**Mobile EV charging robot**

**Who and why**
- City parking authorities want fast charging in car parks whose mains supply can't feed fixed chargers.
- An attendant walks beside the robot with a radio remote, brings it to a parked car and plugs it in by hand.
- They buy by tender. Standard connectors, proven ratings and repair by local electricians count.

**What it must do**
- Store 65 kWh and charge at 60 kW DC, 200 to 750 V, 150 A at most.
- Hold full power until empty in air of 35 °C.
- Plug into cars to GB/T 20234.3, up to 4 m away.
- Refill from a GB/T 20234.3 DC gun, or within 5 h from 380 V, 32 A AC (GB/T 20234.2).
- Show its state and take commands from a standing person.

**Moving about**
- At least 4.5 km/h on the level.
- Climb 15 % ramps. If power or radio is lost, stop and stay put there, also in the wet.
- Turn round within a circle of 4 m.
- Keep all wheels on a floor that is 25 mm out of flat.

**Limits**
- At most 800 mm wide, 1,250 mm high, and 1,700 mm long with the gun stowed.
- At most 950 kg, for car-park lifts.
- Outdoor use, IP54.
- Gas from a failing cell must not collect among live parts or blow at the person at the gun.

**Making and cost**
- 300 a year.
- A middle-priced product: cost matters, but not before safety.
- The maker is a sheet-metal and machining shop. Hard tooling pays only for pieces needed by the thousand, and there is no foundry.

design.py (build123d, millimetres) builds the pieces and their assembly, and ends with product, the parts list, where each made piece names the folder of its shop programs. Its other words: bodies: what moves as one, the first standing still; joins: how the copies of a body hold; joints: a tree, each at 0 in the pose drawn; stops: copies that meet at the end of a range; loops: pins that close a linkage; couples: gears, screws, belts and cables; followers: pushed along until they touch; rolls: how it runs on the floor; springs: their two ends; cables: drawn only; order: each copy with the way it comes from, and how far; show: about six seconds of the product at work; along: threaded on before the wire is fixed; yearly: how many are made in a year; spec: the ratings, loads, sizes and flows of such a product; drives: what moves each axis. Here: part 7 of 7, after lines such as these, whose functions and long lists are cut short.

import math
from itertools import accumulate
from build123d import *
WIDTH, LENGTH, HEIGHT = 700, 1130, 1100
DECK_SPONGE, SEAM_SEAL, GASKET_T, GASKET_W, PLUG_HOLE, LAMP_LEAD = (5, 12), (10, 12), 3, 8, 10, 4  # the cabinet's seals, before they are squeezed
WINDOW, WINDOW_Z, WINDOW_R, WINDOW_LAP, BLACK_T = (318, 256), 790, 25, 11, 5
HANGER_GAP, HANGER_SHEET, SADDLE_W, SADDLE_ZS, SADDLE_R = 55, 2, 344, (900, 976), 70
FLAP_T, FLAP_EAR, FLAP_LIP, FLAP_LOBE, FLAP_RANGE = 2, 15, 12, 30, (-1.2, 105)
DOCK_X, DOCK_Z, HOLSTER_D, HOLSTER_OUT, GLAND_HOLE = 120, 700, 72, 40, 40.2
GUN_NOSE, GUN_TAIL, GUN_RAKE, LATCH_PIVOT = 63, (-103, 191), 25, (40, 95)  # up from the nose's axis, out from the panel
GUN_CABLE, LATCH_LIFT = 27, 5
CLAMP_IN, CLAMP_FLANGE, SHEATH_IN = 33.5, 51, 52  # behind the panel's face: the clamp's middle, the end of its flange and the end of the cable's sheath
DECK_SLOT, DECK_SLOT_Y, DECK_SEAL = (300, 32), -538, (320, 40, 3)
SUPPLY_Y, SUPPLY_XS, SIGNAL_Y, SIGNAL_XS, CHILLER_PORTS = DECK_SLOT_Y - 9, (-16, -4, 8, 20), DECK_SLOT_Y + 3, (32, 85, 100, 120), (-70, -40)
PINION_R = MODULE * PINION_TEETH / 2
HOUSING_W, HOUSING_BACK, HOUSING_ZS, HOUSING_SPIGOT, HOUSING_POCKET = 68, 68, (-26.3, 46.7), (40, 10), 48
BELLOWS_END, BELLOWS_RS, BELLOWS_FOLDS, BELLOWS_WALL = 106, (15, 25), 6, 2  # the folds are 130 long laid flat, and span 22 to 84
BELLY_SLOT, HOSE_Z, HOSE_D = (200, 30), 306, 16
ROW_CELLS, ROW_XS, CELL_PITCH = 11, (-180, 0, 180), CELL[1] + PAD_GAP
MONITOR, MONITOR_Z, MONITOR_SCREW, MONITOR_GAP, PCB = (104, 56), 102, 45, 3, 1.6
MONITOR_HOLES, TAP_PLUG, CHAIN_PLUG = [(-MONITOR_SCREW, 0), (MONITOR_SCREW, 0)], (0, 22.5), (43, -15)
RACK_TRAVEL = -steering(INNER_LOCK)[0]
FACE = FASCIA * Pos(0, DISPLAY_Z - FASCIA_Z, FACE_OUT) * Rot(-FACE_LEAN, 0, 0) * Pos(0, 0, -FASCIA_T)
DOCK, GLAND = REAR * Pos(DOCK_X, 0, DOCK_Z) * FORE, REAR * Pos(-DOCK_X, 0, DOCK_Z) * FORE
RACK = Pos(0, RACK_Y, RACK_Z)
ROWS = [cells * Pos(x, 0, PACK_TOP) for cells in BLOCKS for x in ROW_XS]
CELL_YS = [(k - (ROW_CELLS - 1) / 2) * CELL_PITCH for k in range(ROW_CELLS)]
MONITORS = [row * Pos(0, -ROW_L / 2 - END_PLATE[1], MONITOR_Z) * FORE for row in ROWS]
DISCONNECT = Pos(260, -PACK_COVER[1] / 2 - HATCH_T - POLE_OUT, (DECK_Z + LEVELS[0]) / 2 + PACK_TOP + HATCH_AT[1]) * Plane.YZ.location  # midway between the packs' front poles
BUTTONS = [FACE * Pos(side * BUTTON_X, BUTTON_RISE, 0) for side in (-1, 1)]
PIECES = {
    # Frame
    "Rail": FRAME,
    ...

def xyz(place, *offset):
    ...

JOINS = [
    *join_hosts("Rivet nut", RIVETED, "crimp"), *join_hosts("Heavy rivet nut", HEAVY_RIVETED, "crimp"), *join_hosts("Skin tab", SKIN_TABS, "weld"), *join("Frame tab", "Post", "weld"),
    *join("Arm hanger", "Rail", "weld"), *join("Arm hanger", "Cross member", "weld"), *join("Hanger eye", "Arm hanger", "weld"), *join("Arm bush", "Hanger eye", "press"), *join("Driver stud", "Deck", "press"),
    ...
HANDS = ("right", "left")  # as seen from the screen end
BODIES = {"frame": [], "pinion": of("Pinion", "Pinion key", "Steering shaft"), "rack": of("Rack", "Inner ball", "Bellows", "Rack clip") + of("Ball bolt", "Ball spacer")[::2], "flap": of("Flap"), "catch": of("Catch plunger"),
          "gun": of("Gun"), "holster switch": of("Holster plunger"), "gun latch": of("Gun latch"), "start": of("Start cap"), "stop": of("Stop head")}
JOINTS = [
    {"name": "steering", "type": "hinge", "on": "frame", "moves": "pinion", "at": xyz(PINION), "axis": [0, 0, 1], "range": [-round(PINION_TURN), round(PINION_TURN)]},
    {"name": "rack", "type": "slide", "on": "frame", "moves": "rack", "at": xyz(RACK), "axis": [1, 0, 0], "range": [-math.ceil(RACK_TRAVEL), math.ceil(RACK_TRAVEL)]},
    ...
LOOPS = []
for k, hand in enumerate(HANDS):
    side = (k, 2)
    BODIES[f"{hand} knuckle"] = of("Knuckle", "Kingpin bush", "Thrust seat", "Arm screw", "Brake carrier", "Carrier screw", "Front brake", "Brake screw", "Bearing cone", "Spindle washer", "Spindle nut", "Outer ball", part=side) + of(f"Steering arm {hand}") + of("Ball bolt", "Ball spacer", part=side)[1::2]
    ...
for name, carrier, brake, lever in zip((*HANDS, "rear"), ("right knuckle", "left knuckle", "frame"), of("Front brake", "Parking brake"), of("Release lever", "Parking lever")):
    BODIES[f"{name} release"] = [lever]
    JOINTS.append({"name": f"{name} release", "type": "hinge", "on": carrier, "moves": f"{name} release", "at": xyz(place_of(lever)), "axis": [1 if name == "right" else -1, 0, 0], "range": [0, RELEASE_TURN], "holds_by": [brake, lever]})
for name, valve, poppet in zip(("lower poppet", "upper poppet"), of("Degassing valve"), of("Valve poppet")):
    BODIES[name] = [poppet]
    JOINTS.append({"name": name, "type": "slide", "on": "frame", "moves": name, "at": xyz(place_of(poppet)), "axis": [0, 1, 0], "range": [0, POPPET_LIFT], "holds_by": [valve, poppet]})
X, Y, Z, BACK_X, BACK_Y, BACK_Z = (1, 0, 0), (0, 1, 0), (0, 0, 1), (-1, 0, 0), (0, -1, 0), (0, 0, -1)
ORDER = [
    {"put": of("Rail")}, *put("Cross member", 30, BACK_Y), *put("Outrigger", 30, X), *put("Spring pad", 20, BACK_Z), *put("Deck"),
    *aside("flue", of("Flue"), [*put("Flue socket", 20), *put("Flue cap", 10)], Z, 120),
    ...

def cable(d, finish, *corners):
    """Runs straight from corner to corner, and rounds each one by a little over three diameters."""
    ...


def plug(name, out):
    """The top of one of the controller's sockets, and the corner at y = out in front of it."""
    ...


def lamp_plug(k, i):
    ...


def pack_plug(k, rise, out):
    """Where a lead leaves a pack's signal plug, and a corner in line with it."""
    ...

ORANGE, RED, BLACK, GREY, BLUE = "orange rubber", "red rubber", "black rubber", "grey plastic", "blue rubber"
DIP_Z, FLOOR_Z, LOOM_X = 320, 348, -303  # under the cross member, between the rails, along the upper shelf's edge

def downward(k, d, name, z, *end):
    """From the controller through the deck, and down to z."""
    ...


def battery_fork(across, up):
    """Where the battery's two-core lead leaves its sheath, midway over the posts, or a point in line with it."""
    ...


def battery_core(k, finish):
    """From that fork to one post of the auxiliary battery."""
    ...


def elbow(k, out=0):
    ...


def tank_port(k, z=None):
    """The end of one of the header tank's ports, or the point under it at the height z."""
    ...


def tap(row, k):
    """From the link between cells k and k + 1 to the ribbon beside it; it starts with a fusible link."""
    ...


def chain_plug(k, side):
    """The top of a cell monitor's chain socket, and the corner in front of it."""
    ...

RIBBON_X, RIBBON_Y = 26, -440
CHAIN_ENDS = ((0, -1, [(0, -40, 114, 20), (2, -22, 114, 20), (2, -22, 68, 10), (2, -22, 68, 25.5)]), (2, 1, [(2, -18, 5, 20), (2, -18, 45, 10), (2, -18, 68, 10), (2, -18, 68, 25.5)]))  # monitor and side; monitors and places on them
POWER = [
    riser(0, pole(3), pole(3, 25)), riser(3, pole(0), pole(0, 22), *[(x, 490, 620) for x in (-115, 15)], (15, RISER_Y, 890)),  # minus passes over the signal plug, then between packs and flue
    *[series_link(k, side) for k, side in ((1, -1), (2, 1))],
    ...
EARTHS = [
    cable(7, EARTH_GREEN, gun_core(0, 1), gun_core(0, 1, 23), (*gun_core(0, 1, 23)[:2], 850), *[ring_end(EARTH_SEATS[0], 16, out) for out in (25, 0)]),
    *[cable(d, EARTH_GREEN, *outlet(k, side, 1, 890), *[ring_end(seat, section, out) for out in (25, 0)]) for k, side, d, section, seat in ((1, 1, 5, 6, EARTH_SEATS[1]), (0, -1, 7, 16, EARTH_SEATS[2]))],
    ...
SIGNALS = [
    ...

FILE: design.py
    cable(5, GREY, *plug("link", -520), (-130, -520, 770), (-130, -504, 770)), cable(5, GREY, (-65, -492, 750), (-20, -492, 750)),
    cable(6, GREY, *plug("display", -545), xyz(FACE, -60, 40, -55), xyz(FACE, -60, 40, -30 - BLACK_T)),
    *[cable(d, GREY, *start, xyz(button, 0, 0, -58), xyz(button, 0, 0, -40)) for d, start, button in zip((4, 5), (plug("start", -512), [(128, -498, 925), (128, -548, 925)]), BUTTONS)],
    cable(5, GREY, *plug("stop", -516), (90, -516, 925), (90, -498, 925)),
    cable(4, GREY, *plug("interlock", -510), (-20, -510, DISCONNECT.position.Z), xyz(DISCONNECT, 0, 0, -200), xyz(DISCONNECT)),
    cable(5, GREY, *plug("packs", -506), (20, -506, 822), (80, -494, 831), *pack_plug(1, 3, 20)[::-1]),
    cable(5, GREY, *pack_plug(1, -3, 18), (117, -500, 780), (117, -500, 526), (200, -472, 526), (286, -472, 526), (286, 484, 526), (-60, 484, 526), *pack_plug(0, 0, 25)[::-1]),
    *[cable(2, GREY, *[xyz(row, side * x, y, z) for x, y, z in ((RIBBON_X, CELL_YS[-1], 207.2), (RIBBON_X, RIBBON_Y, 207.2), (4, RIBBON_Y, 150), *[(4, RIBBON_Y + out, MONITOR_Z + TAP_PLUG[1]) for out in (0, 7.5)])]) for row in ROWS for side in (-1, 1)],  # ribbons of taps and thermistors
    *[tap(row, k) for row in range(len(ROWS)) for k in range(-1, ROW_CELLS)],
    *[cable(3, GREY, *chain_plug(k, 1), *chain_plug(k + 1, -1)[::-1]) for k in (0, 1, 3, 4)],
    *[cable(3, GREY, *chain_plug(3 * k + first, side), *[xyz(MONITORS[3 * k + i], *at) for i, *at in way]) for k in range(2) for first, side, way in CHAIN_ENDS],
    downward(0, 6, "drives", DIP_Z, (32, -440, DIP_Z), (28, -340, 385), (28, -270, 385)), cable(6, GREY, (35, -190, 380), (35, 230, 380)),
    cable(5, GREY, (0, -190, 380), (0, -130, 380), (0, -130, 335), (0, -178, 335), (0, -178, 305)), cable(5, GREY, (-52, 230, 366), (-60, 100, 366), (-60, 100, 322)),
    cable(5, GREY, (20, 350, 375), (20, 440, 375), (20, 440, 300), (24, 506, 228), (150, 506, 228), (150, 491, 213)), cable(5, GREY, (8, 350, 375), (8, 440, 375), (8, 440, 310), (12, 516, 205), (200, 516, 205), (200, 469, 184)),
    downward(1, 6, "battery", HOSE_Z, (SIGNAL_XS[1], -56, HOSE_Z), (151, -56, HOSE_Z), battery_fork(0, 25), battery_fork(0, 0)), battery_core(0, RED), battery_core(1, BLACK),
    downward(3, LAMP_LEAD, "front lamps", 215, (165, -505, 215), (215, -505, 215), *lamp_plug(0, 0)[::-1]),
    downward(2, LAMP_LEAD, "rear lamps", DIP_Z, (100, -440, DIP_Z), (100, -390, 360), (100, 400, 360), (100, 450, DIP_Z), (100, 525, DIP_Z), (100, 525, 250), (165, 512, 236), (172, 500, 222), (215, 500, 222), *lamp_plug(3, 1)[::-1]),
    *[cable(LAMP_LEAD, GREY, *lamp_plug(a, i), (232, y, 195), (-232, y, 195), *lamp_plug(b, 1 - i)[::-1]) for a, b, i, y in ((0, 1, 1, -526), (3, 2, 0, 526))],
]
HOSES = [
    *[cable(HOSE_D, BLUE, *start, (x, DECK_SLOT_Y, z), (x, DECK_SLOT_Y, HOSE_Z), (x, -62, HOSE_Z))
      for start, z, x in zip(([elbow(0), elbow(0, 44)], [tank_port(1), tank_port(1, 660)]), (452, 500), CHILLER_PORTS)],
    cable(HOSE_D, BLUE, elbow(1), elbow(1, 105), elbow(3, 105), elbow(3)), cable(HOSE_D, BLUE, elbow(2), tank_port(0, elbow(2)[2]), tank_port(0)),
]


def hung_loop(y, up, down):
    """Up at x = -up, over the saddle and down at x = down."""
    x, top, bend = SADDLE_W / 2 + GUN_CABLE / 2 + 0.5, SADDLE_ZS[1] + GUN_CABLE / 2 + 0.5, SADDLE_W / 2 - SADDLE_R
    return [((-up, y, 600), Z), ((-x, y, SADDLE_ZS[1] - SADDLE_R), Z), ((-bend, y, top), X), ((bend, y, top), X), ((x, y, SADDLE_ZS[1] - SADDLE_R), BACK_Z), ((down, y, 600), BACK_Z)]


INNER_LOOP, OUTER_LOOP = (LENGTH / 2 + (HANGER_GAP + side * GUN_CABLE) / 2 for side in (-1, 1))
GUN_LEAD = [
    (xyz(GLAND, 0, 0, -SHEATH_IN), Y), (xyz(GLAND, 0, 0, 40), Y), ((DOCK_X - 8, 690, 614), BACK_Z), ((140, 650, 420), (0.1, -0.2, -1)), ((0, 622, 251), (-1, -0.1, 0)), ((-170, 610, 400), (-0.2, 0, 1)),
    *hung_loop(OUTER_LOOP, 187, 219), ((198, 604, 410), (-0.3, 0, -1)), ((20, 590, 256), (-1, -0.1, 0)), ((-188, 580, 406), (-0.3, 0, 1)),
    *hung_loop(INNER_LOOP, 210, 195), ((182, 579, 440), (-0.2, 0, -1)), ((20, 617, 285), (-1, 0.3, -0.2)), ((-130, 646, 304), (-1, 0.2, 0.4)), ((-202, 728, 340), (-0.2, 1, 0.3)),
    ((-170, 807, 401), (0.6, 0.3, 0.8)), ((-DOCK_X, 793, 505), (0, -0.3, 1)),
]
GUN_END = DOCK * Pos(0, *GUN_TAIL) * Rot(90 - GUN_RAKE, 0, 0)
CHARGING_CABLE = {"d": GUN_CABLE, "finish": "#232325 rubber", "through": [*[["frame", list(p), list(w)] for p, w in GUN_LEAD], ["gun", xyz(GUN_END, 0, 0, 8), [0, -math.sin(math.radians(GUN_RAKE)), math.cos(math.radians(GUN_RAKE))]]]}

product = {
    "name": "Mobile EV charging robot, 65 kWh, 60 kW",
    "yearly": 300,
    "pieces": {name: piece if "bought" in piece else piece | {"folder": piece["folder"] or name.lower().replace(" ", "_")} for name, piece in PIECES.items()},
    "bodies": BODIES,
    "joins": JOINS,
    "joints": JOINTS,
    "loops": LOOPS,
    "couples": [{"follows": "rack", "drive": "steering", "ratio": math.radians(PINION_R), "between": ["Rack-1", "Pinion-1"]}],
    "followers": [{"joint": "catch", "between": ["Catch plunger-1", "Flap-1"], "toward": 1},
                  {"joint": "holster switch", "between": ["Holster plunger-1", "Gun-1"], "toward": 1},
                  *[{"joint": f"{hand} detent", "between": [*BODIES[f"{hand} detent"], "Flap-1"], "toward": -1} for hand in HANDS]],
    "stops": [{"joint": "flap", "at": angle, "between": ["Flap-1", "Flap pin-2"]} for angle in FLAP_RANGE],
    "springs": [{"copy": f"Bellows-{k + 1}", "from": ["frame", xyz(RACK, side * HOUSING_W / 2, 0, 0)], "to": ["rack", xyz(RACK, side * BELLOWS_END, 0, 0)]} for k, side in enumerate((1, -1))],
    # Traction: 1.5 kW at 3,000 rpm is 4.8 N m; 40:1 at 90% gives 172 N m, which the differential halves
    "drives": [{"joint": "steering", "by": ["Steering motor-1", "Steering shaft-1"], "rated": 41, "peak": 80, "speed": 115},
               *[{"joint": f"rear {hand} wheel", "by": ["Transaxle-1", f"Half shaft-{k + 1}"], "rated": 86, "peak": 172, "speed": 450, "brake": True} for k, hand in enumerate(HANDS)]],
    "rolls": {"along": [0, -1, 0], "wheels": [[f"{axle} {hand} wheel", f"Tyre-{2 * i + k + 1}"] for i, axle in enumerate(("front", "rear")) for k, hand in enumerate(HANDS)]},
    # Rails. 211 V, 300 A, and 355 A at 180 V: the lower pack's plus goes through the fused service disconnect to the upper pack's minus. The outer poles go through a 400 A fuse, a shunt and two contactors
    #   (120 mm2, 42 K warm at 400 A) to the charging modules, the second by 70 mm2 at 176 A, and by 70 mm2 to the branch fuses, 222 A in all,
    #   which feed the rectifier (160 A, 35 mm2), the traction and control converters (40 and 10 A), the gun supply (4 A) and the insulation monitor (2 A). Every thin tap has a 6 A fuse on its stud.
    #   At the start the minus contactor closes, then the precharge unit bridges the plus contactor with 50 ohm (4.8 A at most, 6 A fuses at both ends), and that closes last.
    #   Its auxiliary contact feeds the enable inputs of both converters, so they draw nothing until then, and the controls run on the auxiliary battery.
    #   200 to 750 V, 150 A: charging modules, two contactors, a 200 A fuse and the meter's shunt (35 mm2) to the gun; the insulation monitor's second channel watches it. 12 V, 10 A: gun supply to A+ and A- (2.5 mm2).
    #   Refill: DC inlet through its fuse, shunt and contactors (50 mm2), and that shunt reads the inlet's voltage; AC inlet, 380 V 32 A, to the rectifier. The refill link unit serves both inlets' pilots.
    #   Each of the six contactors has its own switch and wire, and an auxiliary contact that the controller reads; if one disagrees, no other is closed.
    #   48 V, 125 A: traction converter to the traction driver (16 mm2, 80 A peak), the steering driver (4 mm2, 25 A peak) and the chiller (10 A) through the deck's slot, and to the exhaust fans (2.6 A), each fused.
    #   Braking current goes back through that converter to the packs, or into the chopper when they are full or cut off.
    #   27.6 V, 15 A: control converter to the controller, which feeds display, link units, router, receiver, safety relay, detectors, contactor coils and lamps. The auxiliary battery starts it through the controller's power latch.
    #   Its lead (0.75 mm2, 10 A plug) brings 2.7 A for these and 2 A of charge, and returns both. The 48 V and 27.6 V rails are isolated from the packs.
    # Earth: the cores of gun, AC inlet and DC inlet each go to a screw in the frame; each panel and the cap has a lead of its own.
    # Air, 0.12 m3/s: it enters by the grille at +x, rises through the filter, and crosses the modules in the sealed duct and the rectifier by the upper shelf's windows. All their fans run together.
    #   Five exhaust fans overcome both filters (200 Pa) and blow it out at -x, so the warm air in the duct stays under the cabinet's pressure.
    # Coolant: chiller, lower pack, upper pack, header tank, chiller. It is filled and bled at the tank.
    # Gas of a venting cell: under the lid to the pack's rear end, through its degassing valve into the flue, and out under the deck. The M16 membranes only let the packs breathe.
    # Traction motor by three phase leads, its brake and encoder by one lead each: to the traction driver. Steering motor, its absolute sensor and the front brakes: to the steering driver. The converters' own fans are fed inside them.
    # Cell monitors: fused taps from the sensing strips, pinned from each module's minus end; a daisy chain through transformers to the packs' sockets and the controller. Start button: a lead to the controller.
    # Stop: the button's two contacts are the two channels of the safety relay. It, or the disconnect's interlock, opens the coils' supply and both channels of the drivers' safe torque off: contactors drop, all three brakes set.
    # Drive: both channels also pass the holster's switch and the remote receiver. Channel A passes the refill link unit and the three hand releases' switches too, by two cores in each brake's lead and the drivers' lead.
    "cables": [CHARGING_CABLE, *POWER, *EARTHS, *SIGNALS, *HOSES],
    "order": ORDER,
    "show": [{"move": {"steering": 85}, "seconds": 0.8}, {"move": {"steering": -85}, "seconds": 1.2}, {"move": {"steering": 0}, "seconds": 0.6}, {"move": {"roll": 600}, "seconds": 2},
             {"light": True, "seconds": 0.4}, {"move": {"gun latch": LATCH_LIFT}, "seconds": 0.3}, {"move": {"gun": HOLSTER_OUT + 20}, "seconds": 0.7}, {"move": {"flap": FLAP_RANGE[1]}, "seconds": 0.6}],
    "spec": {
        "size": [WIDTH, None, HEIGHT], "ip": 54, "grams": 800000,
        "mates": [["Hub-1", "PCD 100"], ["Cold plate-1", "G1/4"]],
        "work": [{"drive": "steering", "by": "motor", "out": "rack", "travel": 2 * math.floor(RACK_TRAVEL), "newtons": 1100, "rated": 41000}],
        "flows": [{"of": "water", "bar": 2, "in": elbow(0, -3), "out": elbow(1, -3), "bore": 6}],
    },
}
